**Tracked powder carrier for chemical spills**

**Who and why**
- Fire service hazmat teams neutralise acid and alkali spills with powder, now thrown by hand from sacks. They need a ride-on tracked carrier that brings the powder to the spill and spreads it ahead of the operator.
- Volume: 30 a year.

**Load and use**
- 150 kg of sodium bicarbonate or citric acid, about 1 kg per litre, filled by hand from sacks.
- One 100 kg operator rides along. Footing takes 1,000 N; handholds take a 500 N backward pull.
- Throw: at least 2 m ahead. The operator starts and stops the powder while driving.
- Spreading speed no higher than 2.5 km/h; travel at least 3.5 km/h; reverse needed.
- Climbs and holds on a 10° ramp, full or empty.
- Turns round in a 3 m aisle.

**Size and mass**
- Passes an 850 mm opening.
- Vehicle bay: 1,550 mm high, 1,600 mm long when stowed.
- Empty mass up to 350 kg.
- Mean ground pressure up to 30 kPa, full and ridden.

**Safety**
- Letting go of the controls disconnects the drive and brakes both tracks.
- One latching stop shuts down all power.
- Usable in heavy gloves.

**Environment**
- Stands for months, then must start at once, with no charging.
- Acid dust, wet floors, hosing down after use.
- Not for explosive atmospheres.

**Interfaces**
- ISO metric fasteners; wearing parts from catalogues.

**Maker**
- A special-vehicle builder with welding, machining, sheet metal and tube work, assembly and painting. Regular suppliers cover castings, forgings, mouldings, extrusions, gears, printed parts, springs, heat treatment and plating.

---

## What the spill asks of the carrier

I take 314 kg empty from adding up the pieces, against a budget of 275 kg. With 150 kg of powder and a 100 kg rider, the load case is about 565 kg, or 5,540 N.

- On 10° the slope pulls back 5,540 × sin 10° = 960 N. With a tenth of the weight for rolling, the tracks must push 1,510 N.
- At 1 kg per litre, the powder needs 150 litres.
- The rider can stand on the rear edge of the footing and hang back on the handhold.

## Layout and what lost

| Choice | Taken | Alternative, and why it loses |
|---|---|---|
| Tracks | 180 wide, 630 on the ground: 5,540 / (2 × 180 × 630) = 24 kPa | 130 wide gives 34 kPa |
| Rider | Folding step at the rear | A place in front lies in the plume |
| Spreading | Air jet through a nozzle | A spinning disc throws sideways and back at the rider |
| Powder entry | Eductor after the fan | Through the fan, powder wears the impeller and cakes on it |
| Energy | Two petrol engines with magnetos and recoil starters | A battery needs charging while it stands |
| Steering | Free, then lock, one track | Freeing a track alone leaves the turn to ground drag |

The tracks stand 520 apart, so they are 700 wide outside. The hopper sits over the deck with the blower below it, and the driving engine is under the console.

## Getting 150 kg over a small blower

The hopper is 760 by 930, with a 235 upright wall and a 294 deep taper. Its ends slope at only 34° and its sides at 41°. Ends at 50° would need 510 of depth. With the wall cut to 30, that holds 150 litres in a machine about 1,410 high, but the powder rides higher. A shorter hopper would be steeper, but would carry the same powder higher. As drawn, the last damp powder must be raked down. Will the buyer take that, or must the ends be steeper? Ten air jets round the outlet should keep the rest loose.

A slide gate with a 66 by 46 opening meters the powder. The 208 impeller, limited to 7,500 rpm, should give about 4.7 kPa. That drives air through the 46 jet at √(2 × 4,700 / 1.2) = 88 m/s, or 0.147 m³/s. The 59 nozzle mouth then gives 54 m/s. The impeller's rim runs at 82 m/s, where a free PA12 ring sees about 1,000 × 82² = 6.7 MPa. The vanes' pull, the screw holes and creep in the engine's heat come on top; they must be worked out, and a warm wheel spun above its limit, before release. A steel hub takes the key.

## One engine, two tracks

The 3.6 kW engine drives through an 80 to 140 belt and a gearbox with two forward gears and reverse. First gear is 1.75 × 29/19 × 44/19 × 76/17 × 48/17 = 78. One sprocket turn moves 660 mm.

| Per track | Value |
|---|---|
| Needed on 10° | 755 N × 0.105 m = 79 N m |
| Engine's share in first, at 85% | 9.5 × 78 × 0.85 / 2 = 315 N m |
| Limit set by grip | about 210 N m |

The tracks slip before the engine stalls. The axle is 30 in the flanged bearing and 25 in the sprocket. With half the machine on one sprocket, 82 outside the bearing's middle, weight alone gives 2,770 × 82 / 2,650 = 86 MPa. Track tension and torque add to this; fatigue, also at the step down to 25, must still be worked out.

Each steering lever draws a pinion 7 mm along its shaft. The first 3.5 takes its dogs out of the centre gear, the next 1 is free, and the last 2.5 engages a lock ring on the case. The pinion's teeth are long enough to stay in mesh throughout.

## Letting go must stop it

The drive lever closes against the front grab bar, so the driving hand also holds on. Squeezed, it tightens the belt and then lifts the brake shoe. Released, the belt slackens and a spring applies the shoe to a drum on the layshaft. About 11 N m there becomes 11 × 29.2 / 0.105 = 3,060 N at the tracks, three times the slope's pull.

## Carrying the weight to the ground

Two 6 mm chassis plates stand on cross tubes of 60 by 40 by 3. Half the weight acts 100 outside each plate, so two tubes share 277 N m and see about 20 MPa. Bulkheads lead this into both walls of each track frame.

The hopper posts stand over the deck bearers. With about 490 N a post and 187 of overhang, a bearer carries 92 N m between the plates, or about 43 MPa at the deck bolts' holes. A rider on the step's rear edge puts 112 N m into each 10 by 32 arm: 70 MPa at the pivot hole. At the step's corner, one arm can take all 225 N m: 140 MPa, against 355 for S355. A 500 N pull on one end of the front grab bar puts 79 N m into one 5 by 40 stalk: 60 MPa at its upper screw hole, against 235 for S235.

## Pieces at 30 a year

At this volume I avoid dedicated press and moulding tools.

| Family | Material | Process and what it asks |
|---|---|---|
| Chassis, deck, console, levers | S235 | Laser, folding, welding, powder coat; constant thickness |
| Sprockets, step arms and tread, belly plate | S355 | Laser; folding for the belly plate |
| Hopper, stand, gate | Stainless 304 | Laser, folding, sawn tube, TIG; resists acid dust |
| Eductor | Stainless 316 | Turned, sawn and laser-cut, TIG |
| Gear case halves | A356 | Sand casting with 1.5° draft, then milling and boring |
| Gears, lock rings | 16MnCr5 | Turned, hobbed or milled, case hardened |
| Plain gearbox shafts | 42CrMo4 | Turned; bearing seats held to size |
| Rollers, idlers | C45 | Turned |
| Pulleys, drum | Cast iron | Turned from bar |
| Volute, impeller | PA12 | Powder printed; curved hollows without cores |
| Elbow, bend, nozzle | PA12, conductive grade | Powder printed and left bare; plain PA12 would hold the powder's charge |
| Skids | Acetal | Milled, drilled, tapped |

Engines, tracks, belt, bearings, seals, hoses, tail wheels, cables, throttles and the stop button are bought.

M4 screws hold the volute, grille, bend and nozzle. Brass inserts are pressed hot into the volute and the bend, and two rivet nuts in the stand's front sill take the nozzle's screws.

## Cables and hoses

Lined cables pull the steering, belt and brake. The gate and gear cables push and pull. Cables for the blower and gate pass through glands in the headboard. A lead bonds the eductor to the hopper. The screw that holds it also bonds the elbow, and the bend's screws join the bend to that. The nozzle is bonded through its screws to the sill, which is welded into the hopper's stand.

## Building and reaching it

1. Weld the chassis; fit idlers and rollers.
2. Close the gearbox and slide it in from behind, through the open axle slots.
3. Bolt on the engine platform; lay on the tracks.
4. Fit engine, belt, brake, step and console.
5. Fit deck and blower, lower the hopper stand over them, then connect the hoses.

Track tension is set through a window in each frame. The screen and rear lid lift out.

## Verdict against the brief

| Target | Verdict |
|---|---|
| 850 opening | Met: 768 over the post caps |
| Height 1,550; stowed length 1,600 | Met: 1,398; about 1,410 with nozzle |
| Empty mass 350 kg | Met by calculation at 314 kg, above my 275 kg budget; to be weighed |
| 150 kg of powder | Room met: about 240 litres; strength under the full load to be tested |
| 30 kPa | Met: 24 kPa on average |
| Speeds | Met: 1.8 and 4.2 km/h, reverse 2.8 |
| Turn in 3 m | Met by geometry: 2.3 m swept |
| 10° ramp, full | Drive force met, and brake force with a dry lining; wet lining and balance to be tested. At the ramp's foot the tail wheels touch at 6° and can lift the sprockets: the wheels must sit higher |
| 10° ramp, empty | Missed: the nose lifts at about 6.5° |
| Rider's 1,000 N and 500 N | Step arms and stalks met by hand calculation, at 140 of 355 MPa and 60 of 235; whole path to be tested |
| Release brakes both tracks | Met by the linkage once every lever is let go, but missed on any track whose steering lever is held halfway; stopping distance to be tested |
| One latching stop | Missed if a wire breaks: it earths both magnetos only while its wires are whole |
| Start at once after months | No battery to charge; starting on old fuel to be tested |
| Metric fasteners, catalogue wearing parts | Missed in part: the fasteners are metric, as M4 screws hold the printed pieces where tapping screws would not comply, but sprockets and clutch dogs are made. Will the buyer take made sprockets and dogs as spares? |
| Throw of 2 m, powder control, gloves, acid dust, wet floors, hosing down | To be tested |
| Not for explosive atmospheres | Sparks and hot exhausts bar it from them; the manual must say so |

**What must change, and what stays open**

- Empty and ridden, I estimate the mass centre 69 ahead of the sprocket and 605 high. The nose lifts at about 6.5° uphill. After 6° of rise it rests on two tail wheels. The sprockets must move back until the mass centre leads by more than 605 × tan 10° = 107, on longer tracks; the margin for a rider hanging back is to be worked out. The tail wheels must clear the ground at the foot of a 10° ramp; their new height is to be worked out.
- With both steering levers held halfway, neither track is braked. Letting go re-engages them. An interlock must hold each steering lever at rest while the other is pulled; its shape and play are to be worked out. One lever held halfway still frees its own track, so stopping and holding on the other alone must be tested.
- The stop contacts close to stop an engine, so a broken wire disables that stop. Each engine needs a sprung earthing switch, held open by a pull cable from a mechanical latching stop in the button's place, so that a break stops it. The switches' places and the cables' pull are to be worked out.
- The lock dogs' leaning flanks push back on the steering levers; hand force must be measured.
- The deck's rear corner, platform, lever tray, console cover and hopper sides need a load test.
- Clearance under the belly plate is 49, and the idlers have no recoil springs; a trial over sills and debris must show whether either has to change.
- The gear shafts enter the case as one loose group, and the engine nuts need a spanner from the side.
- Static charge along the discharge pieces must be measured.

## The nose and the stop come first

None of these changes is in the model that follows. The sprockets, tail wheels, interlock, mechanical stop, earthing switches, the proof of impeller and axles, and the buyer's answers on spares and raking all hold up its release.

design.py (build123d, millimetres) builds the pieces and their assembly, and ends with product, the parts list, where each made piece names the folder of its shop programs. Its other words: bodies: what moves as one, the first standing still; joins: how the copies of a body hold; joints: a tree, each at 0 in the pose drawn; stops: copies that meet at the end of a range; couples: gears, screws, belts and cables; followers: pushed along until they touch; rolls: how it runs on the floor; springs: their two ends; cables: drawn only; order: each copy with the way it comes from, and how far; show: about six seconds of the product at work; along: threaded on before the wire is fixed; pushed: stays until it is moved on; carries: the load of its use; yearly: how many are made in a year; spec: the ratings, loads, sizes and flows of such a product; drives: what moves each axis; tools: tool points with their payload; tolerances: datums, sizes and fits that matter, by piece. Part 1 of 5:

FILE: design.py
"""Ride-on tracked carrier with a hopper and an engine blower, which spreads neutralising powder over a chemical spill.

x runs across to the operator's left, y backwards from the deck's front edge, z up.
Pieces that stand lengthwise are drawn as seen from the left (their X is y, their Y is z); turned pieces are drawn about Z.
"""

import math
from functools import cache

from build123d import *


HANDS = (1, -1)  # left, right
LOW = (Align.CENTER, Align.CENTER, Align.MIN)
HIGH = (Align.CENTER, Align.CENTER, Align.MAX)
FOOT = (Align.CENTER, Align.MIN)
SLIP = 0.02  # comes off a shaft where a hub slides on
PRESS = 0.04  # goes on a shaft under a hub that is pressed on
TIGHT = 0.01  # goes on a shaft under a bearing, k5
SEAT = 0.02  # comes off a bore that a bearing is pressed into, N7
END_PLAY = 0.2  # along a shaft, at a circlip or behind a bearing
GRIP = 0.4  # a hose's bore is so much smaller than its spigot
RUN = 0.06  # comes off a shaft that turns or slides in its hole
TUBE_WALL = 2  # of all round tube but the smallest
INSERT_D, INSERT_L = 5.6, 8  # M4 inserts, pressed hot into printed pieces
RIVET_NUT = (6, 9, 0.8)  # M4: body, flange and its thickness
PITCH = {4: 0.7, 6: 1, 8: 1.25, 10: 1.5, 12: 1.75, 16: 2}  # ISO metric coarse
CLEAR = {4: 4.5, 6: 6.6, 8: 9, 10: 11, 12: 13.5, 16: 17.5}  # ISO 273 medium
KEYS = {17: (5, 5, 3, 10.8), 20: (6, 6, 3.5, 12.8), 25: (8, 7, 4, 15.8)}  # DIN 6885 by shaft: width, height, depth in the shaft, axis to the hub's keyway floor
CLIPS = {14: (13.4, 1, 1.1), 20: (19, 1.2, 1.3), 25: (23.9, 1.2, 1.3)}  # DIN 471 by shaft: groove diameter, thickness, groove width

# Running gear
TRACK_X, TRACK_W, LINKS = 260, 180, 35
CORD, CARCASS, TREAD = 9, 16, 16  # cord above the inner face; thickness of the band; height of its lugs
GUIDE_H, GUIDE_IN, GUIDE_OUT = 22, 14, 30  # guide lugs inside the track, from its middle
WINDOW_L, WINDOW_W = 32, 24  # for the sprocket's teeth
SPROCKET_TEETH, SPROCKET_R, SPROCKET_TIP, SPROCKET_T = 11, 96, 111.5, 20
AXLE_Y, AXLE_Z = 955, SPROCKET_R + CARCASS + TREAD  # the track lies on the ground under the sprocket, which carries the operator
HUB_X, HUB_L, HUB_D = 235, 63, 55
ROLLER_D, ROLLER_W, ROLLER_TREAD, ROLLER_HUB, ROLLER_SEAT = 132, 104, 18, 64, 29
ROLLER_Y = [325 + 235 * k for k in range(3)]
ROLLER_Z = ROLLER_D / 2 + CARCASS + TREAD
IDLER_Y, IDLER_Z, IDLER_D, IDLER_W, IDLER_HUB, IDLER_SEAT = 186, 160, 120, 24, 36, 3
FRAME_W, FRAME_T, FRAME_R, FRAME_TOP, FRAME_LOW = 150, 4, 6, 189, 58
FRAME_FRONT, FRAME_REAR = 250, 808  # ends of the top face
PORT_Y, PORT_END, PORT_Z = 602, 665, 117  # spanner window at the tension screw
SLIDER, SLIDER_Y, SLIDER_L, SLACK = 40, 272, 322, 40  # idler fork and its travel
FORK_T, FORK_L, GUIDE_L, THRUST_T = 8, 130, 170, 10
BULKHEAD_Y, BULKHEAD_H, BULKHEAD_T = (440, 712), 90, 5  # lead the cross tubes' moment into both walls of a frame
BULKHEAD_ROOM = 1  # beside and under the fork's guide, for the tube's tolerance

# Chassis
CHASSIS_X, CHASSIS_T = 154, 6  # inner face of the side plates
CROSS_TUBE = (60, 40, 3, 6)  # width, height, wall, corner radius
CROSS_AT = [(442, 152), (735, 152), (235, 295)]
CROSS_L = 2 * TRACK_X - FRAME_W
BEARER, BEARER_L = (40, 30, 2.5, 4), 740
BOLT_SLEEVE_L, BOLT_SLEEVE_HOLE = 29, 14  # goes up through a tube to its top wall, so that the bolt can't crush it
FLANGE_BOLTS = 83  # UCF206
PLATFORM_Z, PLATFORM_T, PLATFORM_Y = 269, 5, 830
PLATFORM_CLAMPING = [(hand * x, y) for hand in HANDS for x, y in ((270, 900), (180, 1160))]  # holes that hold the plate down while its edges are broken
FLOOR = PLATFORM_Z + PLATFORM_T
CHEEK_BOLTS = [(858, 251), (1075, 238), (1140, 238), (1140, 200)]
HORN_Y, HORN_W, TIE_W, TIE_H, TIE_DROP, CONSOLE_TIE_Y = 828, 44, 44, 28, 15, 960  # the bridge ties the console's sides to a horn on each chassis plate
BELLY_Z, BELLY_T, BELLY_Y, BELLY_RAMPS = 49, 3, (898, 1012), ((30, 158), (40, 45))  # guards the transaxle; each ramp's angle and length
BELLY_X, BELLY_H, BELLY_SLOT, BELLY_NOTCH = CHASSIS_X - BELLY_T - 0.1, 128, 36, 24  # its sides: inner face, height, and the gaps for an axle and a case spacer
TAIL, TAIL_D, TAIL_W = (1295, 76), 80, 34  # wheels that land when the nose has risen 6 degrees, and carry it from there
STEP_PIVOT, STEP_ARM_T, STEP_ARM_H, STEP_STOP_D = (1320, 198), 10, 32, 16
STEP_Y, STEP_W, STEP_L, STEP_T, RIM_D, RIM_R = 1460, 660, 170, 4, 22, 50
TREAD_CLAMPING = [(i * 290, k * 20) for i in HANDS for k in HANDS]  # holes that hold the plate down while its edges are broken
STEP_STOP_L = 2 * CHASSIS_X - 4
RIB_T, RIB_H = 6, 22  # under the tread, halved into the arms
STEP_Z = STEP_PIVOT[1] + STEP_ARM_H / 2
STEP_STOPS = [(STEP_PIVOT[0] - 60, STEP_Z + STEP_STOP_D / 2), (STEP_PIVOT[0] + (STEP_ARM_H + STEP_STOP_D) / 2, STEP_PIVOT[1] - 45)]
STEP_ARM_X = CHASSIS_X - CHASSIS_T - 2.5  # outer face, behind a nylon washer

# Deck and headboard
DECK_W, DECK_L, DECK_Z, DECK_EDGE, DECK_T = 760, 800, 388, 34, 3
LASHING_Y, LASHING_D = (95, 542), 14
DECK_BOLT_X = 120
HOOP_X, HOOP_Y, HOOP_D, HOOP_R, HOOP_KNEE, HOOP_LEAN, HOOP_RISE = 363, 783, 28, 70, 770, 21, 250
BOARD_T, BOARD_RISE = 1.5, 155
GLAND_HOLE, GLAND_X, GLAND_Z = 12.3, (-60, -100), 690

# Transaxle
BACKLASH, MODULE, FINAL_MODULE = 0.15, 2, 2.5
FINAL_TEETH, CLUTCH_TEETH, CENTRE_TEETH, PINION_TEETH, WHEEL_TEETH, SMALL_TEETH, BIG_TEETH = 48, 17, 76, 17, 44, 19, 29
CASE_WALL, CASE_ROOM, CASE_SIDE, CASE_BOSS, CASE_DRAFT, CASE_LUG = 7, 82, 89, 104, 1.5, 14  # from the split
BEARING_X, SEAT_X, SEAL_X = 80, 92, 100
AXLE_BEARING_D, AXLE_BEARING_W = 62, 17  # 6305
AXLE_BEARING_X, AXLE_BOSS_R = SEAT_X - AXLE_BEARING_W, AXLE_BEARING_D / 2 + CASE_WALL
FLOAT_X = SEAT_X + END_PLAY
GEAR_W, SHIFT_STEP, FIRST_X, CLUSTER_SPAN, TOOTH_POINT = 10, 12, -43, 61, 3.2
WHEEL_X = FIRST_X + 2 * SHIFT_STEP
HEX_AF, HEX_PLAY, INPUT_END = 18, 0.2, 292
CENTRE_W, DOGS, DOG_L, DOG_D, DOG_BORE, DOG_ARC = 24, 3, 3.5, 36, 27.2, 40
POCKET_ARC, POCKET_R, POCKET_CORNER, POCKET_DEPTH = 64, 25, 5.5, DOG_L + 0.5
LOCK_ARC, LOCK_LEAN, LOCK_GAP, LOCK_D, LOCK_T, LOCK_BOLTS, LOCK_SEAT = 44, 30, 1, 74, 10, 58, CASE_ROOM + 2
LOCK_SEAL = (8.2, 12, 1)  # DIN 7603 ring under each lock ring screw, whose hole lies in the oil: bore, outside, thickness
CLUTCH_TRAVEL = 2 * DOG_L  # out of the centre gear, across the gap and into the lock ring
FINAL_X, FINAL_W, FINAL_L = 22, 20, 48
GROOVE_X, GROOVE_W, GROOVE_D, CLUTCH_END, SPRING_START, SPRING_END = 43, 6.4, 26, 55, 52, 77
FINGER_D, FINGER_THROW, FINGER_NOSE, FINGER_WEB, FINGER_L, FINGER_ARM, FINGER_SCREW = 12, 8, 25, 14, 80, 47, 66
FINGER_ARM_T, BUSH_D, CROSS_PIN = 12, 25, (4, 24)
FINGER_SWING = math.degrees(math.asin(CLUTCH_TRAVEL / 2 / FINGER_THROW))
FINGER_PIN, FINGER_PIN_DEPTH, FINGER_PIN_D, FINGER_PIN_HOLE = 20, 8.5, 6.01, 5.98  # an m6 dowel in a hole from an undersize reamer
FINGER_X, FINGER_UP = GROOVE_X + GROOVE_W - FINGER_PIN_D / 2 + CLUTCH_TRAVEL / 2, 7.5
RAIL_D, RAIL_OFFSET, RAIL_END, SHIFT_FORK_T, DETENT_X = 12, 42, 132, 6, 94
SHIFT_FORK_X = FIRST_X + CLUSTER_SPAN + GEAR_W / 2 + (GROOVE_W - SHIFT_FORK_T) / 2
DRUM_D, DRUM_X, DRUM_W, LINING_T, LINING_ARC, SHOE_WAY, BRAKE_LIFT = 100, 107, 32, 4, 44, 105, 1.5
CASE_MOUNTS, CASE_FILLER, CASE_DRAIN = [(-68, 22), (30, 95)], (8, 150), (0, -48)  # from the axle


def polar(centre, r, degrees):
    return (centre[0] + r * math.cos(math.radians(degrees)), centre[1] + r * math.sin(math.radians(degrees)))


def bearing_to(a, b):
    return math.degrees(math.atan2(b[1] - a[1], b[0] - a[0]))


def meshed(centre, turn, count, other, other_count):
    """The turn of a gear at other whose teeth lie in the gaps of the gear at centre."""
    line = bearing_to(centre, other)
    return line + 180 + (180 - (turn - line) * count) / other_count


AXLE = (AXLE_Y, AXLE_Z)
STEER = polar(AXLE, FINAL_MODULE * (FINAL_TEETH + CLUTCH_TEETH) / 2, 110)
COUNTER = polar(STEER, MODULE * (CENTRE_TEETH + PINION_TEETH) / 2, 105)
INPUT = polar(COUNTER, MODULE * (WHEEL_TEETH + SMALL_TEETH) / 2, 90)
LAY = polar(COUNTER, math.dist(COUNTER, INPUT), 90 - 2 * math.degrees(math.asin((SMALL_TEETH + BIG_TEETH) / (WHEEL_TEETH + SMALL_TEETH) / 2)))
RAIL_WAY = 120
RAIL = polar(INPUT, RAIL_OFFSET, RAIL_WAY)
STEER_TURN = meshed(AXLE, 0, FINAL_TEETH, STEER, CLUTCH_TEETH)
COUNTER_TURN = meshed(STEER, STEER_TURN, CENTRE_TEETH, COUNTER, PINION_TEETH)
LAY_TURN = meshed(COUNTER, COUNTER_TURN, WHEEL_TEETH, LAY, SMALL_TEETH)
INPUT_TURN = meshed(COUNTER, COUNTER_TURN, WHEEL_TEETH, INPUT, SMALL_TEETH)

# Engine, belt and brake linkage
ENGINE_X, ENGINE_Y, CRANK_H, CRANK_L, CRANK_D = 250, 1100, 106, 53, 20
ENGINE_FEET = [(x, y) for x in (-37, -113) for y in (-66, 96)]
CRANK = (ENGINE_Y, FLOOR + CRANK_H)
BELT_X, BELT_W, BELT_H, BELT_CORD, BELT_ANGLE = 275, 13, 8, 2.75, 40  # section A
SMALL_PULLEY, BIG_PULLEY, PULLEY_W = 80, 140, 20
VEE_W, VEE_DEPTH, VEE_ANGLES = 11, 8.7, {SMALL_PULLEY: 34, BIG_PULLEY: 38}  # ISO 4183 groove A: datum width, depth under it, angle by diameter
JOCKEY, JOCKEY_D, JOCKEY_W, JOCKEY_LIFT = (1012, 424), 80, 24, 16
BELT_KEEPERS = [polar((0, 0), 52, angle) for angle in (100, 268)]  # from the crankshaft; they push the slack belt out of its groove
TOWER_X, TOWER_T, BRIDGE_Z, OVAL_BOLTS = 208, 6, 520, 90  # UCFL203
ARM_T, PIVOT_D, STUD_D, ARM_PLAY = 12, 14, 22, 1.2
TENSION_PIVOT, TENSION_X, TENSION_TAIL = (945, 470), 249, (850, 478)
BRAKE_PIVOT, BRAKE_X, BRAKE_TAIL = (975, 418), -137, (822, 458)
SEAT_W, SEAT_H, TANG_W, TANG_H, EYE_D = 32, 22, 18, 12, 5
ROD_D, ROD_LIFT, LOST_MOTION = 6, 11, 12  # the belt's cable pulls on after the belt is tight; the brake's has slack to take up first
GUARD_T, GUARD_TOP, GUARD_SCREWS = 1.5, 486, [(1045, 296), (1085, 296)]
SHIELD_T, SHIELD_END, SHIELD_TOP, SHIELD_SCREWS = 2, 945, 440, [(915, 338), (915, 385)]

# Console
CONSOLE_X, CONSOLE_T, CONSOLE_FRONT, CONSOLE_TOP, CONSOLE_REAR = 330, 3, 893, 932, 1264
CONSOLE_BROW, CONSOLE_CHIN = (1005, 842), 733  # where the front slope ends and starts; lower edge
CONSOLE_BOLTS, CONSOLE_FOOT_T = [(855, 298), (995, 298)], 8
TRAY_T, TRAY_Y, TRAY_END, TRAY_BOLTS = 4, 928, 1258, [(1020, 756), (1242, 756)]
COVER_T, COVER_Z = 1.5, 940
STALK_T, STALK_BOLTS, GRAB_D, GRAB_AT = 5, [(1178, 912), (1178, 886)], 25, [(1134, 1070), (1232, 1056)]
LEVER_PIVOT, LEVER_W, LEVER_L, KNOB_D = (1060, 860), 14, 147, 32
DRIVE_L, DRIVE_HEAD, DRIVE_GRIP_D, DRIVE_GRIP_L = 222, 28, 16, 240  # one hand closes round this grip and the front grab bar together
DRIVE_GRIP_HOLE = DRIVE_GRIP_D + 0.03  # an oversize reamer, for drawn bar
# Each lever's x, how far it leans back as drawn, and its range from there
LEVERS = {"gate lever": (272, 0, -27, 0), "left steering lever": (185, -27, 0, 35), "drive lever": (0, 12, -39, 0), "right steering lever": (-185, -27, 0, 35), "gear lever": (-272, -7, -20, 20)}
LEVER_EYE, GATE_EYE, BELT_EYE, BRAKE_EYE = (70, 0), (115, 5), (68, 43), (40, 63)  # radius, and angle above an upright lever's front; the last two end near dead centre
LEVER_STUD, LUG_T = 16, 6
THROTTLE_X, THROTTLE_Z, STOP_HOLE = 200, 860, 22.3  # the stop button is between the throttles, facing the operator
POT_AT, POT_D, POT_H, POT_SCREWS = (925, 425), 44, 80, [(965, 452), (965, 478)]

# Stand and hopper
POST, POST_X, POST_Y, POST_TOP, PAD_T = (40, 40, 2, 4), 347, (233, 718), 1097, 4
FOOT_BOLT_X = (305, 278)
STAY, STAY_Z = (30, 30, 2, 3), 758
SILL, SILL_X, SILL_Y = (25, 25, 2, 3), 348, 28
STUB = (40, 70, 2, 4)
PLATE_W, PLATE_H, PLATE_D, PLATE_T, PLATE_Z, PLATE_BOLTS, SLEEVE_HOLE = 744, 238, 25, 2, 799, 166, 18
HOPPER_W, HOPPER_L, HOPPER_Y, HOPPER_T, HOPPER_R = 760, 930, 480, 2, 3
HOPPER_TOP, HOPPER_KNEE, OUTLET_Z, OUTLET_W, SEAM = 1387, 1152, 858, 70, 0.1
SIDE_SLOPE, END_SLOPE = (math.atan2((size - OUTLET_W) / 2 - HOPPER_T, HOPPER_KNEE - OUTLET_Z) for size in (HOPPER_W, HOPPER_L))  # from upright
LID_T, LID_R, LID_SKIRT, LID_PLAY, LID_SPLIT = 1.2, 2, 19, 2.5, 244
LID_RIB, LID_CAP, LID_GAP, LID_LIP = 9, 16, 3 + LID_R + LID_T, (400, 25)  # the lid laps over a rib on the cover, and is lifted by a lip at its rear
KEEPER = (600, 20, 2)  # stands inside the rear wall, so that the lid can't slide off
CORNER_STRIP, STUB_PAD = (40, HOPPER_TOP - LID_SKIRT - 2 - HOPPER_KNEE, 1.5), (44, 2)
SCREEN_Z, SCREEN_T, SCREEN_W, SCREEN_L = 1340, 2, 740, 360  # sacks are emptied through it, and it lifts out
SMALL_TUBE_D, SMALL_TUBE_WALL = 16, 1.5
AERATOR_Y, AERATOR_UP, AERATOR_RISE, AERATOR_STUB, AERATOR_R, JET_D = 70, 64, 30, 36, 32, 2.5  # air from the blower keeps the powder round the outlet loose

# Gate and eductor
GATE_W, GATE_BOLTS, GATE_HOLE, GATE_DROP, GATE_TRAVEL = 130, 104, (66, 46), (72, 52), 53
GATE_TOP_T, GATE_GUIDE_T, GATE_BASE_T, BLADE_T, BLADE_W, BLADE_L = 6, 3, 3, 2.5, 80, 104
GATE_TOP = OUTLET_Z - HOPPER_T * math.sin(END_SLOPE)
GATE_Z = GATE_TOP - GATE_TOP_T - GATE_GUIDE_T - GATE_BASE_T
ANCHOR_Y, ANCHOR_D, ANCHOR_H, GATE_CABLE_Z = 185, 40, 24, GATE_Z - 12
ANCHOR_SCREW_X, ANCHOR_THREAD = 11, 11
CHAMBER, CHAMBER_L, CHAMBER_END_T, CHAMBER_PORT = (70, 70, 2, 4), 84, 3, 58
FEED_D, FEED_SLOPE, FEED_L, SLEEVE_WALL, SLEEVE_SKIP = 60, 47, 62, 4, 36

# Blower and discharge
BLOWER_X, BLOWER_Z, VOLUTE_HALF, VOLUTE_WALL, VOLUTE_ROUND = 15, 562, 42, 4, 28
SCROLL_R, SCROLL_STEP = 123, 10  # first quarter's radius, and what each further quarter adds
DUCT_UP, DUCT_D, DUCT_END, SPIGOT_D, DIFFUSER_D = 130, 68, 74, 56, 66
BLEED_X, BLEED_L, BLEED_WALL, BLEED_LAP, BLEED_R = -32, 66, 3, 20, 50  # the hose to the aerator
DUCT_Z = BLOWER_Z + DUCT_UP
FEED_RUN = (GATE_Z - DUCT_Z - CHAMBER[1] / 2) / math.sin(math.radians(FEED_SLOPE))
CHAMBER_X = -FEED_RUN * math.cos(math.radians(FEED_SLOPE))
INTAKE_D, GRILLE_D, GRILLE_T, GRILLE_SCREWS = 118, 150, 1.5, 136
IMPELLER_D, IMPELLER_W, VANES, BLOWER_BOLTS, BLOWER_SHAFT = 208, 52, 12, 84, 17
ENGINE_PAD, SHROUD_T = 6, 3  # thickens the rear wall under the engine; ties the vanes' tips
SKID_X, SKID_W, SKID_T, SKID_Y, SKID_L, BUFFER_H, SOLE_T = 146, 70, 20, 452, 190, 25, 10
BUFFER_Y, SKID_BOLT_Y = (500, 592), (546, 626)
SOLE_Z = DECK_Z + SKID_T + BUFFER_H
HOSE_X, ELBOW_D, ELBOW_R, ELBOW_END, PIPE_D, PIPE_WALL = -236, 78, 46, 562, 72, 4
BEND_R, BEND_ANGLE, HOSE_WALL, HOSE_RUN, HOSE_R, HOSE_ANGLE, HOSE_LAP, NOZZLE_L = 85, 80, 6, 195, 260, 21, 35, 165
TANK_Y, TANK_L, TANK_W, TANK_H, TANK_EARS = 560, 215, 105, 105, 130


# Ways of drawing that many pieces share
def across(x, at, hand=1, turn=0):
    """A place whose Z points to the left (or right) at x and at = (y, z), its X turned up from backwards."""
    return Plane((x, *at), x_dir=(0, *polar((0, 0), 1, turn)), z_dir=(hand, 0, 0)).location


def facing(point, way):
    """A place whose Z points along way, which is square to x."""
    return Plane(point, x_dir=(1, 0, 0), z_dir=way).location


def both_ends(places, z):
    return [place * flip * Pos(0, 0, z) for place in places for flip in (Rot(), Rot(180, 0, 0))]


def less(a, b):
    return (a[0] - b[0], a[1] - b[1])


def eased(corners, edge=0.5):
    """A half section, as (diameter, z) corners, with a lead-in chamfer on each outside edge that has room for one."""
    points = [Vector(d / 2, z) for d, z in corners]
    ring = list(zip(points[-1:] + points[:-1], points, points[1:] + points[:1]))
    sense = sum(p.cross(q).Z for _, p, q in ring)
    out = []
    for before, p, after in ring:
        u, v = before - p, after - p
        square = abs(u.dot(v)) < 1e-6 and v.cross(u).Z * sense > 0 and p.X > 0 and min(u.length, v.length) > 2.5 * edge
        out += [p + u.normalized() * edge, p + v.normalized() * edge] if square else [p]
    return [(2 * p.X, p.Y) for p in out]


def stepped(start, *steps, bore=0):
    """The corners of a shaft or bush that begins at z = start, from its steps (diameter, z where it ends)."""
    corners = [(bore, start)]
    for d, end in steps:
        corners += [(d, corners[-1][1]), (d, end)]
    return corners + [(bore, corners[-1][1])]


def both_ways(half):
    """Completes the corners of a section that is the same on both sides of z = 0."""
    return half + [(d, -z) for d, z in reversed(half)]


def turned(section, mode=Mode.ADD):
    with BuildSketch(Plane.XZ) as half:
        Polygon(*[(d / 2, z) for d, z in section], align=None)
    revolve(half.sketch, Axis.Z, mode=mode)


def tapped(d, depth, place, pitches=3):
    """A blind tapped hole below place: the thread, and the tapping drill some pitches deeper."""
    with Locations(place):
        Cylinder(d / 2, depth, align=HIGH, mode=Mode.SUBTRACT)
        Cylinder(round(d - PITCH[d] + 0.01, 1) / 2, depth + pitches * PITCH[d], align=HIGH, mode=Mode.SUBTRACT)


def holes(d, *spots):
    with Locations(*spots):
        Circle(d / 2, mode=Mode.SUBTRACT)


def key_seat(shaft, z, length):
    width, _, depth, _ = KEYS[shaft]
    with BuildSketch(Plane((shaft / 2 - depth, 0, z), x_dir=(0, 0, 1), z_dir=(1, 0, 0))) as seat:
        SlotOverall(length, width)
    extrude(seat.sketch, amount=depth, mode=Mode.SUBTRACT)


def keyway(width, floor):
    Box(floor, width, 400, align=(Align.MIN, Align.CENTER, Align.CENTER), mode=Mode.SUBTRACT)


def hob(module, count, start, end, turn=0):
    """Cuts 20 degree involute teeth into the blank between two heights."""
    pitch = module * count / 2
    base, tip, root = pitch * math.cos(math.radians(20)), pitch + module + 0.4, pitch - 1.25 * module
    involute = lambda r: math.tan(a := math.acos(min(base / r, 1))) - a
    gap = lambda r: math.degrees((math.pi / 2 + BACKLASH / module) / count - involute(pitch) + involute(r))
    foot = max(base, root + 0.3 * module)
    with BuildSketch(Plane.XY.offset(start)) as gaps:
        with BuildLine():
            for side in (1, -1):
                ThreePointArc(*[polar((0, 0), r, side * gap(r)) for r in (foot, (foot + tip) / 2, tip)])
                Line(polar((0, 0), foot, side * gap(foot)), polar((0, 0), root, side * gap(foot) * 0.72))
            Line(*[polar((0, 0), root, side * gap(foot) * 0.72) for side in (1, -1)])
            Line(*[polar((0, 0), tip, side * gap(tip)) for side in (1, -1)])
        make_face()
    extrude([gaps.sketch.face().rotate(Axis.Z, turn + (k + 0.5) * 360 / count) for k in range(count)], amount=end - start, dir=(0, 0, 1), mode=Mode.SUBTRACT)


def point_teeth(module, count, z, way, turn=0):
    """Runs a 90 degree vee along each gap of the face at z, which looks along way; the ridges that are left turn a sliding gear into mesh."""
    with BuildPart() as cutter:
        with BuildSketch(Plane.YZ):
            Polygon((0, -way * TOOTH_POINT), (TOOTH_POINT + 1, way), (0, way), align=None)
        revolve(axis=Axis.Z, revolution_arc=180)
        with BuildSketch(Plane.YZ):
            Polygon((0, -way * TOOTH_POINT), (TOOTH_POINT + 1, way), (-TOOTH_POINT - 1, way), align=None)
        extrude(amount=3 * module, dir=(1, 0, 0))
    add([Rot(0, 0, turn + (k + 0.5) * 360 / count) * Pos(tip_d(module, count) / 2 - 2 * module, 0, z) * cutter.part for k in range(count)], mode=Mode.SUBTRACT)


def wedge(arc, inset=0, reach=DOG_D):
    """The corners of a sector about X, its flanks set in from the radii."""
    apex = (inset / math.sin(math.radians(arc / 2)), 0)
    return [polar(apex, reach, -arc / 2), apex, polar(apex, reach, arc / 2)]


def dog_inset(lean):
    return DOG_L / 2 * math.tan(math.radians(lean))


def cut_dogs(place, arc, lean=0):
    """Leaves dogs of that arc, the first on X, in the ring below place. Their flanks are radial at half height."""
    with BuildPart() as gap:
        for z, inset in ((-DOG_L, dog_inset(lean)), (0, -dog_inset(lean))):
            with BuildSketch(Plane.XY.offset(z)):
                Polygon(*wedge(360 / DOGS - arc, inset)[::-1], align=None)
        loft(ruled=True)
    add([place * Rot(0, 0, (k + 0.5) * 360 / DOGS) * gap.part for k in range(DOGS)], mode=Mode.SUBTRACT)


def tip_d(module, count):
    return module * (count + 2)


def fold(plane, start, end, angle, t, r):
    """Bends the sheet on plane along its edge from start to end, which has the metal on its left; a positive angle folds up.
    Gives the flange's plane: its origin is the middle of the bend's far end, and its Y points away from the bend."""
    a, b, up = plane.from_local_coords(start), plane.from_local_coords(end), plane.z_dir
    back, centre = (a - b).normalized(), (a + b) / 2 + up * (t + r if angle > 0 else -r)
    add(Solid.revolve(Face(Wire.make_polygon([a, b, b + up * t, a + up * t])), abs(angle), Axis(centre, back if angle > 0 else -back)))
    swing = Axis((0, 0, 0), back)
    return Plane(centre + ((a + b) / 2 - centre).rotate(swing, angle), x_dir=back, z_dir=up.rotate(swing, angle))


def flange(plane, start, end, angle, t, r, length, d=0, spots=()):
    """A plain flange, with holes of diameter d at spots."""
    leg = fold(plane, start, end, angle, t, r)
    with BuildSketch(leg) as face:
        Rectangle(math.dist(start, end), length, align=FOOT)
        if spots:
            holes(d, *spots)
    extrude(face.sketch, amount=t)
    return leg


def sides(width, length):
    """The four edges of a centred rectangle, anticlockwise: front, left, rear, right."""
    corners = [(-width / 2, -length / 2), (width / 2, -length / 2), (width / 2, length / 2), (-width / 2, length / 2)]
    return list(zip(corners, corners[1:] + corners[:1]))


def box_tube(section, length, mitres=(0, 0)):
    """Rectangular tube along Z from 0; a mitre moves that end by its tangent times x."""
    width, height, wall, r = section
    with BuildSketch(Plane.XY.offset(-width)) as ring:
        RectangleRounded(width, height, r)
        RectangleRounded(width - 2 * wall, height - 2 * wall, max(r - wall, 0.5), mode=Mode.SUBTRACT)
    extrude(ring.sketch, amount=length + 2 * width)
    for z, mitre, keep in zip((0, length), mitres, (Keep.TOP, Keep.BOTTOM)):
        split(bisect_by=Plane((0, 0, z), z_dir=(-math.tan(math.radians(mitre)), 0, 1)), keep=keep)


def pipe(path, outside, inside=0, mode=Mode.ADD):
    with BuildSketch(Plane(path @ 0, z_dir=path % 0)) as ring:
        Circle(outside / 2)
        if inside:
            Circle(inside / 2, mode=Mode.SUBTRACT)
    sweep(ring.sketch, path, mode=mode)


def band(circles, grow=0):
    """Arcs and runs of a band anticlockwise round circles (x, y, r), which starts on the first; a negative r presses on it from outside."""
    runs = []
    for a, b in zip(circles, circles[1:] + circles[:1]):
        out = bearing_to(a, b) - math.degrees(math.acos((a[2] - b[2]) / math.dist(a[:2], b[:2])))
        runs.append(Edge.make_line(polar(a, a[2] + grow, out), polar(b, b[2] + grow, out)))
    return [edge for last, run in zip(runs[-1:] + runs[:-1], runs) for edge in (Edge.make_tangent_arc(last @ 1, last % 1, run @ 0), run)]


def inside_band(circles, grow=0):
    return Face(Wire(band(circles, grow)))


def on_band(edges, share):
    """The place at a share of a band's length: X along the band, Y into it."""
    s = share % 1 * sum(edge.length for edge in edges)
    for edge in edges:
        if s <= edge.length:
            return Plane(edge @ (s / edge.length), x_dir=edge % (s / edge.length), z_dir=(0, 0, 1)).location
        s -= edge.length


# Running gear
TRACK_WHEELS = [(*AXLE, SPROCKET_R), (IDLER_Y, IDLER_Z, IDLER_D / 2), (ROLLER_Y[0], ROLLER_Z, ROLLER_D / 2)]
TRACK_CORD = band(TRACK_WHEELS, CORD)
SPROCKET_TURN = bearing_to(AXLE, tuple(TRACK_CORD[0] @ 0))


def make_track():
    with BuildPart() as guide:
        with BuildSketch(Plane.XY.offset(GUIDE_IN), Plane.XY.offset(-GUIDE_OUT)):
            Polygon((-12, CORD - 3), (12, CORD - 3), (5, CORD + GUIDE_H), (-5, CORD + GUIDE_H), align=None)
        extrude(amount=GUIDE_OUT - GUIDE_IN)
    with BuildPart() as lug:
        edge = TRACK_W / 2
        for depth, half in ((CARCASS - CORD - 4, 16), (CARCASS - CORD + TREAD, 8)):
            with BuildSketch(Plane.XZ.offset(depth)):
                Polygon((-half + 4, 14), (half + 4, 14), (half + 4, 40), (half - 4, 56), (half - 4, edge), (-half - 4, edge), (-half - 4, 52), (-half + 4, 36), align=None)
        loft(ruled=True)
    lugs = (lug.part, mirror(lug.part, Plane.XY))
    with BuildPart() as track:
        with BuildSketch():
            add(inside_band(TRACK_WHEELS, CARCASS))
            add(inside_band(TRACK_WHEELS), mode=Mode.SUBTRACT)
        extrude(amount=TRACK_W / 2, both=True)
        add([on_band(TRACK_CORD, (k + 0.5) / LINKS) * guide.part for k in range(LINKS)])
        add([on_band(TRACK_CORD, k / LINKS / 2) * lugs[k % 2] for k in range(2 * LINKS)])
        with Locations(*[on_band(TRACK_CORD, k / LINKS) for k in range(LINKS)]):
            Box(WINDOW_L, 2 * CARCASS, WINDOW_W, mode=Mode.SUBTRACT)
        with Locations((AXLE_Y / 2, 0)):
            Box(2 * AXLE_Y, 10, 2 * TRACK_W, align=(Align.CENTER, Align.MAX, Align.CENTER), mode=Mode.SUBTRACT)  # the lugs flatten on the ground
    return track.part


def make_sprocket():
    with BuildPart() as sprocket:
        with BuildSketch() as face:
            Circle(SPROCKET_R)
            with PolarLocations(0, SPROCKET_TEETH):
                Polygon((SPROCKET_R - 4, -15), (SPROCKET_TIP, -7), (SPROCKET_TIP, 7), (SPROCKET_R - 4, 15), align=None)
            fillet(face.vertices(), 3)
            holes(HUB_D + 0.3, (0, 0))
            holes(28, *PolarLocations(60, 8, 45 - SPROCKET_TURN))  # a socket reaches the flange bolts through these
        extrude(amount=SPROCKET_T)
    return sprocket.part


SPROCKET_HUB = eased(stepped(0, (HUB_D + 9, TRACK_X - SPROCKET_T / 2 - HUB_X), (HUB_D, HUB_L), bore=25))


def make_sprocket_hub():
    with BuildPart() as hub:
        turned(SPROCKET_HUB)
        keyway(KEYS[25][0], KEYS[25][3])
    return hub.part


END_WASHER = (60, 5)


def make_sprocket_washer():
    with BuildPart() as washer:
        with BuildSketch():
            Circle(END_WASHER[0] / 2)
            holes(CLEAR[10], (0, 0))
        extrude(amount=END_WASHER[1])
    return washer.part


# Wheels run on 6204 bearings, 20 x 47 x 14: a roller's behind lip seals, an idler's with seals of their own behind a shield on each spacer
ROLLER = eased(both_ways([(40, ROLLER_SEAT), (47 - SEAT, ROLLER_SEAT), (47 - SEAT, ROLLER_W / 2), (ROLLER_D, ROLLER_W / 2), (ROLLER_D, ROLLER_W / 2 - ROLLER_TREAD), (ROLLER_HUB, ROLLER_W / 2 - ROLLER_TREAD)]), 0.8)
IDLER = eased(both_ways([(40, IDLER_SEAT), (47 - SEAT, IDLER_SEAT), (47 - SEAT, IDLER_HUB / 2), (ROLLER_HUB, IDLER_HUB / 2), (ROLLER_HUB, IDLER_W / 2), (IDLER_D, IDLER_W / 2)]), 0.8)
ROLLER_SPAN, IDLER_SPAN = FRAME_W / 2 - FRAME_T, SLIDER / 2
ROLLER_AXLE, IDLER_AXLE = (eased(stepped(-span, (20 - SLIP, -seat), (25, seat), (20 - SLIP, span))) for span, seat in ((ROLLER_SPAN, ROLLER_SEAT), (IDLER_SPAN, IDLER_SEAT)))
ROLLER_SPACER = eased(stepped(0, (25, ROLLER_SPAN - ROLLER_SEAT - 14), bore=20.2))
IDLER_SPACER = stepped(0, (25, 1.6), (54, IDLER_SPAN - IDLER_SEAT - 14), bore=20.2)
ROLLER_THREAD, ROLLER_HOLES = 22, (6, 48, 22)  # count, radius and diameter of the holes that lighten it


def make_turned(section):
    """Wheels, spacers and studs that have only their section."""
    with BuildPart() as piece:
        turned(section)
    return piece.part


def make_lightened(section, count, r, d):
    with BuildPart() as wheel:
        turned(section)
        with PolarLocations(r, count):
            Hole(d / 2)
    return wheel.part


def make_roller_axle():
    with BuildPart() as axle:
        turned(ROLLER_AXLE)
        for end in both_ends([Pos()], ROLLER_SPAN):
            tapped(12, ROLLER_THREAD, end)
    return axle.part


def make_idler_axle():
    with BuildPart() as axle:
        turned(IDLER_AXLE)
        Hole(12 / 2)
    return axle.part


def make_track_frame():
    half, top, middle = FRAME_W / 2 - FRAME_T - FRAME_R, FRAME_TOP - FRAME_T - FRAME_R, (FRAME_FRONT + FRAME_REAR) / 2
    with BuildPart() as frame:
        with BuildSketch():
            with Locations((0, middle)):
                Rectangle(2 * half, FRAME_REAR - FRAME_FRONT)
            with Locations((0, FRAME_FRONT)):
                RectangleRounded(IDLER_HUB + 8, 2 * (SLACK + 15), 8, mode=Mode.SUBTRACT)  # the idler draws back into this
        extrude(amount=FRAME_T)
        outline = [(FRAME_FRONT, top), (227, 163), (278, FRAME_LOW), (892, FRAME_LOW), (898, 100), (FRAME_REAR, top)]
        for hand in HANDS:
            wall = fold(Plane.XY, *[(hand * half, y) for y in (FRAME_FRONT, FRAME_REAR)[::hand]], -90, FRAME_T, FRAME_R)
            seen = lambda y, z: (hand * (middle - y), top - z)
            with BuildSketch(wall) as face:
                Polygon(*[seen(*p) for p in outline], align=None)
                fillet([v for v in face.vertices() if v.Y > 1], 8)
                holes(CLEAR[12], *[seen(y, ROLLER_Z) for y in ROLLER_Y])
            extrude(amount=FRAME_T)
            with Locations((hand * FRAME_W / 2, PORT_Y, PORT_Z - FRAME_TOP + FRAME_T)):
                Box(2 * (FRAME_T + FRAME_R + 12), PORT_END - PORT_Y, FRAME_TOP, align=(Align.CENTER, Align.MIN, Align.MIN), mode=Mode.SUBTRACT)
    return frame.part


FORK_GUIDE, FORK_SLIDER = (SLIDER + 10, SLIDER + 10, 4.5, 7), (SLIDER, SLIDER, 3, 5)
FORK_NUT = eased(stepped(-18, (SLIDER - 7, 0), (SLIDER - 1, 6)))


def make_box_tube(section, length, mitres=(0, 0)):
    with BuildPart() as tube:
        box_tube(section, length, mitres)
    return tube.part


def make_fork_arm():
    with BuildPart() as arm:
        with BuildSketch():
            Circle(SLIDER / 2 - 5)
            Rectangle(FORK_L, SLIDER - 10, align=(Align.MIN, Align.CENTER))
            holes(CLEAR[12], (0, 0))
        extrude(amount=FORK_T)
    return arm.part


def make_fork_nut():
    with BuildPart() as nut:
        turned(FORK_NUT)
        Hole(16 / 2)
    return nut.part


def make_thrust_plate():
    with BuildPart() as plate:
        with BuildSketch() as face:
            Rectangle(2 * ROLLER_SPAN - 0.4, 2 * (FRAME_TOP - FRAME_T - IDLER_Z))
            fillet(face.vertices(), FRAME_R + 1)
            holes(16.3, (0, 0))
        extrude(amount=THRUST_T)
    return plate.part


def make_bulkhead():
    with BuildPart() as plate:
        with BuildSketch() as face:
            Rectangle(2 * ROLLER_SPAN - 0.4, BULKHEAD_H, align=FOOT)
            fillet(face.vertices(), FRAME_R + 1)
            Rectangle(FORK_GUIDE[0] + 2 * BULKHEAD_ROOM, FORK_GUIDE[1] + BULKHEAD_ROOM, align=FOOT, mode=Mode.SUBTRACT)
        extrude(amount=BULKHEAD_T)
    return plate.part


# Chassis
BEARER_Z = DECK_Z - DECK_T - BEARER[1]
# A flange unit's upper bolts have nuts; its lower ones go on through spacers into the transaxle's case
FLANGE_SPOTS, TIE_SPOTS = ([(AXLE_Y + i * FLANGE_BOLTS / 2, AXLE_Z + k * FLANGE_BOLTS / 2) for i in HANDS] for k in HANDS)
MOUNT_SPOTS = [(AXLE_Y + y, AXLE_Z + z) for y, z in CASE_MOUNTS]
HORN_TIE, CONSOLE_TIE = ((y, BRIDGE_Z - TIE_DROP) for y in (HORN_Y, CONSOLE_TIE_Y))


def make_chassis_plate():
    front, rear, top = HORN_Y - HORN_W / 2, HORN_Y + HORN_W / 2, BRIDGE_Z - 0.5
    with BuildPart() as plate:
        with BuildSketch() as face:
            Polygon((160, BEARER_Z), (160, 270), (345, 118), (850, 118), (890, 66), (1018, 66), (1018, 150), (1165, 180), (1165, PLATFORM_Z), (PLATFORM_Y - 12, PLATFORM_Z), (PLATFORM_Y - 12, 295),
                    (rear, 335), (rear, top), (front, top), (front, BEARER_Z - 10), (780, BEARER_Z - 10), (770, BEARER_Z), align=None)
            fillet(face.vertices(), 10)
            with Locations((AXLE_Y + 50, AXLE_Z)):
                SlotCenterToCenter(100, 46, mode=Mode.SUBTRACT)  # the axle slides in from behind
            with Locations(*CROSS_AT):
                RectangleRounded(CROSS_TUBE[0] + 0.2, CROSS_TUBE[1] + 0.2, CROSS_TUBE[3], mode=Mode.SUBTRACT)
            with Locations((520, 262)):
                SlotOverall(380, 90, mode=Mode.SUBTRACT)
            holes(CLEAR[10], *FLANGE_SPOTS, *TIE_SPOTS, *MOUNT_SPOTS, *CHEEK_BOLTS)
            holes(CLEAR[8], HORN_TIE)
        extrude(amount=CHASSIS_T)
    return plate.part


def make_belly_plate():
    """Hangs on the upper flange bolts; its front ramp bears under a cross tube"""
    half, middle = BELLY_X - BELLY_T, sum(BELLY_Y) / 2
    with BuildPart() as belly:
        with BuildSketch():
            with Locations((0, middle)):
                Rectangle(2 * half, BELLY_Y[1] - BELLY_Y[0])
            holes(24, *[(hand * (CASE_BOSS + 16), AXLE_Y) for hand in HANDS])  # under the drain plugs
        extrude(amount=BELLY_T)
        for hand, y, (angle, length) in zip(HANDS, BELLY_Y, BELLY_RAMPS):
            flange(Plane.XY, (-hand * half, y), (hand * half, y), angle, BELLY_T, BELLY_T, length)
            bolts, ties, (axle,) = ([(hand * (middle - y), z - BELLY_Z - 2 * BELLY_T) for y, z in spots] for spots in (FLANGE_SPOTS, TIE_SPOTS, [AXLE]))
            side = flange(Plane.XY, *[(hand * half, y) for y in BELLY_Y[::hand]], 90, BELLY_T, BELLY_T, BELLY_H, CLEAR[10], bolts)
            with BuildSketch(side) as gaps:
                SlotCenterPoint((axle[0], BELLY_H), axle, BELLY_SLOT)
                for along, up in ties:
                    SlotCenterPoint((2 * along, up), (along, up), BELLY_NOTCH)
            extrude(gaps.sketch, amount=BELLY_T, mode=Mode.SUBTRACT)
    return belly.part


BEARER_HOLES = [hand * x for hand in HANDS for x in (DECK_BOLT_X, *FOOT_BOLT_X)]


def make_deck_bearer():
    with BuildPart() as bearer:
        box_tube(BEARER, BEARER_L)
        with Locations(*[Location((0, 0, BEARER_L / 2 + x), (90, 0, 0)) for x in BEARER_HOLES]):
            Hole(CLEAR[8] / 2, BEARER[1])
            Cylinder(BOLT_SLEEVE_HOLE / 2, BEARER[1], align=LOW, mode=Mode.SUBTRACT)
    return bearer.part


BOLT_SLEEVE = eased(stepped(0, (BOLT_SLEEVE_HOLE - 0.3, BOLT_SLEEVE_L), bore=CLEAR[8]))


SKID_BOLTS = [(BLOWER_X + hand * SKID_X, y) for hand in HANDS for y in SKID_BOLT_Y]


def make_deck():
    width, length, drop = DECK_W - 4 * DECK_T, DECK_L - 4 * DECK_T, DECK_EDGE - 2 * DECK_T
    with BuildPart() as deck:
        with BuildSketch():
            Rectangle(width, length)
            holes(CLEAR[8], *[(x, y - DECK_L / 2) for x in BEARER_HOLES for y in POST_Y], *[(x, y - DECK_L / 2) for x, y in SKID_BOLTS])
        extrude(amount=DECK_T)
        for edge, hand in zip(sides(width, length), (0, 1, 0, -1)):
            flange(Plane.XY, *edge, -90, DECK_T, DECK_T, drop, LASHING_D, [(hand * (DECK_L / 2 - y), drop / 2) for y in LASHING_Y if hand])
    return deck.part


def hoop_path():
    knee = (0, HOOP_KNEE - DECK_Z)
    top = polar(knee, HOOP_RISE, 90 - HOOP_LEAN)
    leg = [(0, 0), knee, top]
    with BuildLine() as path:
        FilletPolyline(*[(HOOP_X, *p) for p in leg], *[(-HOOP_X, *p) for p in reversed(leg)], radius=HOOP_R)
    return path.wire()


def make_hoop():
    with BuildPart() as hoop:
        pipe(hoop_path(), HOOP_D, HOOP_D - 2 * TUBE_WALL)
    return hoop.part


def make_hoop_lug():
    with BuildPart() as lug:
        with BuildSketch() as face:
            Rectangle(42, 34, align=(Align.MIN, Align.CENTER))
            fillet(face.vertices().group_by(Axis.X)[-1], 8)
            holes(CLEAR[10], (26, 0))
        extrude(amount=PAD_T)
    return lug.part


GATE_GLAND = (GATE_CABLE_Z - HOOP_KNEE) / math.cos(math.radians(HOOP_LEAN))  # up the leaning part


def make_headboard():
    half, back = HOOP_X - HOOP_D / 2, (BOARD_T + BOARD_T / 2) * math.tan(math.radians(HOOP_LEAN / 2))
    height = HOOP_KNEE - DECK_Z - back
    with BuildPart() as board:
        with BuildSketch():
            Rectangle(2 * half, height, align=FOOT)
            holes(GLAND_HOLE, *[(x, GLAND_Z - DECK_Z) for x in GLAND_X])
        extrude(amount=BOARD_T)
        lean = flange(Plane.XY, (half, height), (-half, height), -HOOP_LEAN, BOARD_T, BOARD_T, BOARD_RISE, GLAND_HOLE, [(0, GATE_GLAND - back)])
        flange(lean, (half, BOARD_RISE), (-half, BOARD_RISE), -90, BOARD_T, BOARD_T, 11)
    return board.part


ENGINE_BOLTS = [(ENGINE_X + x, ENGINE_Y + y) for x, y in ENGINE_FEET]


def make_platform():
    half = [(112, 1036), (112, 985), (146, 985), (146, PLATFORM_Y), (CONSOLE_X + 10, PLATFORM_Y), (CONSOLE_X + 10, 1112), (ENGINE_X, 1130), (ENGINE_X - 10, 1225)]
    with BuildPart() as platform:
        with BuildSketch() as face:
            Polygon(*half, *[(-x, y) for x, y in reversed(half)], align=None)
            fillet(face.vertices(), 12)
            with Locations((0, 1130)):
                RectangleRounded(220, 130, 25, mode=Mode.SUBTRACT)
            with Locations(*ENGINE_BOLTS):
                SlotCenterToCenter(8, CLEAR[8], rotation=90, mode=Mode.SUBTRACT)  # take up the belt's tolerance
            holes(CLEAR[6], *PLATFORM_CLAMPING)
        extrude(amount=PLATFORM_T)
    return platform.part


def make_cheek():
    with BuildPart() as cheek:
        with BuildSketch() as face:
            Polygon((PLATFORM_Y + 6, PLATFORM_Z), (PLATFORM_Y + 6, 236), (1020, 236), (1062, 180), (1235, 180), (TAIL[0] - 22, TAIL[1] - 18), (TAIL[0] + 22, TAIL[1] - 18), (1340, 135),
                    (1365, 135), (1365, 185), (1300, 250), (1225, PLATFORM_Z), align=None)
            fillet(face.vertices(), 10)
            holes(CLEAR[10], *CHEEK_BOLTS)
            holes(12.2, STEP_PIVOT, TAIL)
            holes(STEP_STOP_D + 0.3, *STEP_STOPS)
        extrude(amount=CHASSIS_T)
    return cheek.part


TAIL_SLEEVE = eased(stepped(0, (28, 3), (20 - 0.2, TAIL_W + 4), bore=12.2))


def make_round_bar(d, length, wall=0):
    with BuildPart() as bar:
        Cylinder(d / 2, length)
        if wall:
            Hole(d / 2 - wall)
    return bar.part


def make_tower():
    """Left: carries the input shaft's outer bearing and the tension arm. Right: the brake lever and the shift cable"""
    with BuildPart() as tower:
        with BuildSketch() as face:
            Polygon((845, FLOOR), (990, FLOOR), (990, 392), (998, 404), (998, 434), (965, 490), (950, BRIDGE_Z), (845, BRIDGE_Z), align=None)
            with Locations((INPUT[0] - 50, INPUT[1])):
                SlotCenterToCenter(100, 32, mode=Mode.SUBTRACT)
            holes(CLEAR[10], *[(INPUT[0], INPUT[1] + k * OVAL_BOLTS / 2) for k in HANDS])
            holes(PIVOT_D + 0.2, TENSION_PIVOT, BRAKE_PIVOT)
            holes(GLAND_HOLE, RAIL)
        extrude(amount=TOWER_T)
    return tower.part


STEER_CABLE_Y = STEER[0] - FINGER_NOSE - FINGER_L + 1 + FINGER_ARM_T / 2
BRIDGE_CABLES = [(FINGER_X + FINGER_ARM - 2, STEER_CABLE_Y), (2 - FINGER_X - FINGER_ARM, STEER_CABLE_Y), (TENSION_X + ARM_T / 2, TENSION_TAIL[0]), (BRAKE_X + ARM_T / 2, BRAKE_TAIL[0])]


def make_bridge():
    """Joins the towers, ties the console to the chassis, and takes the ends of four cable sheaths"""
    side, (front, rear) = CONSOLE_X - CONSOLE_T - 0.1, (CONSOLE_TIE_Y - k * (TIE_W / 2 + 8) for k in HANDS)
    half = [(170, HORN_Y - HORN_W / 2 - 2), (272, 832), (280, 908), (side, front), (side, rear), (275, rear), (224, 935)]
    with BuildPart() as bridge:
        with BuildSketch() as face:
            Polygon(*half, *[(-x, y) for x, y in reversed(half)], align=None)
            fillet(face.vertices(), 8)
            with Locations((0, 885)):
                SlotOverall(370, 54, mode=Mode.SUBTRACT)
            holes(8, *BRIDGE_CABLES)
        extrude(amount=TOWER_T)
    return bridge.part


def make_bridge_tab():
    with BuildPart() as tab:
        with BuildSketch() as face:
            with Locations((0, TIE_DROP)):
                Rectangle(TIE_W, TIE_H, align=(Align.CENTER, Align.MAX))
            fillet(face.vertices().group_by(Axis.Y)[0], 8)
            holes(8, (0, 0))
        extrude(amount=TOWER_T)
    return tab.part


def stud_section(reach):
    """A pivot that is welded into a plate at z = 0 and carries a lever and its circlip beyond reach"""
    clip = reach + ARM_T + ARM_PLAY
    return eased(stepped(1 - TOWER_T, (PIVOT_D, 0), (STUD_D, reach), (PIVOT_D - RUN, clip), (CLIPS[PIVOT_D][0], clip + CLIPS[PIVOT_D][2]), (PIVOT_D - RUN, clip + 3.5)))


TENSION_STUD, BRAKE_STUD, LEVER_PIN = stud_section(TENSION_X - TOWER_X - TOWER_T), stud_section(TOWER_X + BRAKE_X), stud_section(LEVER_STUD)
FRICTION_STUD = eased(stepped(1 - LUG_T, (PIVOT_D, 0), (STUD_D, LEVER_STUD), (PIVOT_D - RUN, LEVER_STUD + ARM_T + 1), bore=CLEAR[8]))  # a bolt through it sets the lever's friction


def make_console_foot():
    with BuildPart() as foot:
        with BuildSketch() as face:
            Polygon((838, FLOOR), (1102, FLOOR), (1102, FLOOR + 42), (838, FLOOR + 42), align=None)
            fillet(face.vertices().group_by(Axis.Y)[-1], 8)
            holes(8, *CONSOLE_BOLTS)
            holes(6, *GUARD_SCREWS)
        extrude(amount=CONSOLE_FOOT_T)
    return foot.part


RIM_SPAN = STEP_L - RIM_D

def make_step_arm():
    with BuildPart() as arm:
        with BuildSketch() as face:
            Polygon((-72, -STEP_ARM_H / 2), (STEP_Y - STEP_PIVOT[0] - RIM_SPAN / 2 - 40, -STEP_ARM_H / 2), (STEP_Y - STEP_PIVOT[0] - RIM_SPAN / 2 - 15, -34), (STEP_Y - STEP_PIVOT[0] - RIM_SPAN / 2 + 25, -34),
                    (STEP_Y - STEP_PIVOT[0] + RIM_SPAN / 2 - RIM_D / 2, -6), (STEP_Y - STEP_PIVOT[0] + RIM_SPAN / 2 - RIM_D / 2, STEP_ARM_H / 2), (-72, STEP_ARM_H / 2), align=None)
            fillet(face.vertices(), 4)
            with Locations((STEP_Y - STEP_PIVOT[0] - RIM_SPAN / 2, STEP_ARM_H / 2)):
                SlotCenterToCenter(RIM_D, RIM_D + 0.4, rotation=90, mode=Mode.SUBTRACT)
            with Locations((STEP_Y - STEP_PIVOT[0], STEP_ARM_H / 2)):
                Rectangle(RIB_T + 0.2, RIB_H + 0.2, mode=Mode.SUBTRACT)
            holes(12.2, (0, 0))
        extrude(amount=STEP_ARM_T)
    return arm.part


def make_step_rib():
    half = STEP_W / 2 - RIM_D - 1
    with BuildPart() as rib:
        with BuildSketch():
            Polygon((-half, 0), (-half, -RIB_H / 2), (-STEP_ARM_X - 40, -RIB_H), (STEP_ARM_X + 40, -RIB_H), (half, -RIB_H / 2), (half, 0), align=None)
            with Locations(*[(hand * (STEP_ARM_X - STEP_ARM_T / 2), -RIB_H) for hand in HANDS]):
                Rectangle(STEP_ARM_T + 0.2, RIB_H, mode=Mode.SUBTRACT)
        extrude(amount=RIB_T)
    return rib.part


def rim_path():
    end = (STEP_W - RIM_D) / 2
    with BuildLine() as path:
        FilletPolyline((0, -RIM_SPAN / 2), (end, -RIM_SPAN / 2), (end, RIM_SPAN / 2), (0, RIM_SPAN / 2), radius=RIM_R)
    return path.wire()


def make_step_rim():
    with BuildPart() as rim:
        pipe(rim_path(), RIM_D, RIM_D - 2 * TUBE_WALL)
    return rim.part


def make_step_tread():
    with BuildPart() as tread:
        with BuildSketch():
            RectangleRounded(STEP_W - RIM_D + 6, RIM_SPAN + 6, RIM_R + 3)
            with GridLocations(48, 60, 12, 2):
                SlotOverall(44, 14, rotation=90, mode=Mode.SUBTRACT)  # grip and drain
            holes(CLEAR[6], *TREAD_CLAMPING)
        extrude(amount=STEP_T)
    return tread.part


# Transaxle. Each shaft's z is the machine's x
CASE_ROUND = [(*less(c, AXLE), r) for c, r in ((AXLE, 66), (LAY, 41), (RAIL, 25), (STEER, 83))]
CASE_LUGS = [on_band(band(CASE_ROUND, CASE_WALL + 8), share) for share in (0.005, 0.155, 0.25, 0.35, 0.45, 0.545, 0.635, 0.725, 0.82, 0.915)]
DOWEL_SPOTS = [tuple(lug.position)[:2] for lug in CASE_LUGS[3::5]]
SCREW_SPOTS = [tuple(lug.position)[:2] for k, lug in enumerate(CASE_LUGS) if k % 5 != 3]
FINGER_KEEPER = (STEER[0] - FINGER_SCREW, STEER[1] + FINGER_UP)
FINGER_SPOT = less(FINGER_KEEPER, AXLE)
LOCK_RING_SPOTS = [polar((0, 0), LOCK_BOLTS / 2, 360 * k / DOGS) for k in range(DOGS)]
LOCK_SPOTS = [polar(less(STEER, AXLE), LOCK_BOLTS / 2, STEER_TURN + 360 * (k + 0.5) / DOGS) for k in range(DOGS)]
CASE_TIES, TIE_BOSS_R, TIE_THREAD = [less(spot, AXLE) for spot in TIE_SPOTS], 10.5, 22.5
CASE_BOSSES = [((0, 0), AXLE_BOSS_R), (less(STEER, AXLE), 38), *[(less(c, AXLE), 28) for c in (COUNTER, INPUT, LAY)], (less(RAIL, AXLE), 21), *[(spot, 12) for spot in CASE_MOUNTS],
               *[(spot, TIE_BOSS_R) for spot in CASE_TIES], (CASE_FILLER, 15), (CASE_DRAIN, 15)]
CASE_LEAN = math.tan(math.radians(CASE_DRAFT))
DETENT_WAY, MOUNT_THREAD, RAIL_SEAL, RAIL_CAP_SEAT, LEAD_IN = 100, 16.5, (22, 7), (18, 5), 0.8
DOWEL_D, DOWEL_POSITION = 8, 0.03  # both holes are reamed in the set-up that bores the bearing seats
DOWEL_HOLES = {1: DOWEL_D + 0.03, -1: DOWEL_D}  # the dowels are pressed into the right half, and the left half slips over them
BUSH_FACE, BUSH_FACE_D = 86, 32  # spot face at the mouth of a finger's bore, from the steering shaft
RING_LEAD_ANGLE, RING_LEAD_L, RING_LEAD_R = 20, 2.5, 3  # ISO 3601-2 lead-in for the bush's O-ring, and the round that blends it into the bore
BUSH_MOUTH = (STEER[0] - BUSH_FACE - AXLE_Y, FINGER_SPOT[1])


def case_bores(hand):
    """(centre, [(diameter, depth from the split)]) for each shaft: 6305 and 6203 bearings, and behind them seals 30 x 42 and 17 x 30."""
    blind, sealed = [(40, FLOAT_X), (32, SEAT_X + 2)], [(40, FLOAT_X), (30, SEAL_X), (22, CASE_BOSS)]
    seats = [(AXLE, [(AXLE_BEARING_D - SEAT, SEAT_X), (42, SEAL_X), (34, CASE_BOSS)]), (STEER, [(40 - SEAT, FLOAT_X), blind[1]]), (LAY, blind if hand > 0 else sealed), (INPUT, sealed if hand > 0 else blind), (COUNTER, blind)]
    return [(less(centre, AXLE), steps) for centre, steps in seats]


def case_mouths(hand):
    """(centre, diameter, depth from the split) where each bearing's and each seal's seat begins."""
    mouths, faces = [], {(0, 0): AXLE_BEARING_X, less(STEER, AXLE): LOCK_SEAT}
    for centre, steps in case_bores(hand):
        mouths.append((centre, steps[0][0], faces.get(centre, CASE_ROOM)))
        if steps[1][1] == SEAL_X:
            mouths.append((centre, steps[1][0], steps[0][1]))
    return mouths


def case_room(stock=0):
    """The hollow of the left half, which a core leaves."""
    with BuildPart() as room:
        loft([Pos(0, 0, z) * inside_band(CASE_ROUND, -z * CASE_LEAN) for z in (-stock, CASE_ROOM)], ruled=True)
        fillet(room.edges().group_by(Axis.Z)[-1], 5)
        with BuildSketch(Plane.XY.offset(CASE_ROOM + 1)):
            with Locations((FINGER_SPOT[0] - 8, FINGER_SPOT[1])):
                RectangleRounded(44, 40, 8)  # for the steering finger's bush
        extrude(amount=FINGER_X - 18 - CASE_ROOM - 1, taper=2, mode=Mode.SUBTRACT)
        with BuildSketch(Plane.XY.offset(AXLE_BEARING_X)):
            Circle(AXLE_BOSS_R)  # round the axle's bearing
            with Locations(*CASE_TIES):
                Circle(TIE_BOSS_R)
        extrude(amount=CASE_ROOM + 1 - AXLE_BEARING_X, taper=-3, mode=Mode.SUBTRACT)
    return room.part


def case_body(stock=0):
    """The outside of the left half as it leaves the sand, with stock on the split and on the bosses."""
    with BuildPart() as body:
        loft([Pos(0, 0, z) * inside_band(CASE_ROUND, CASE_WALL - z * CASE_LEAN) for z in (-stock, CASE_SIDE)], ruled=True)
        fillet(body.edges().group_by(Axis.Z)[-1], 5)
        with BuildSketch(Plane.XY.offset(-stock)):
            with Locations(*[lug * Pos(0, 8) for lug in CASE_LUGS]):
                SlotCenterToCenter(16, 21 + 2 * stock * CASE_LEAN, rotation=90)
        extrude(amount=CASE_LUG + stock, taper=CASE_DRAFT)
        for spot, r in CASE_BOSSES:
            with Locations((*spot, CASE_SIDE - 4)):
                Cone(r + 1, r - stock / 19, CASE_BOSS - CASE_SIDE + 4 + stock, align=LOW)
    return body.part


def bush_mouth():
    """What is cut away round the mouth of a finger's bore: the spot face at z = 0, and the lead-in under it."""
    r, deep = BUSH_D / 2, 2 * RING_LEAD_L
    with BuildPart() as mouth:
        with BuildSketch(Plane.XZ) as half:
            Polygon((0, deep), (0, -deep), (r, -deep), (r, -RING_LEAD_L), (r + RING_LEAD_L * math.tan(math.radians(RING_LEAD_ANGLE)), 0), (BUSH_FACE_D / 2, 0), (BUSH_FACE_D / 2, deep), align=None)
            fillet(half.vertices().group_by(Axis.Y)[1], RING_LEAD_R)
        revolve(axis=Axis.Z)
    return mouth.part
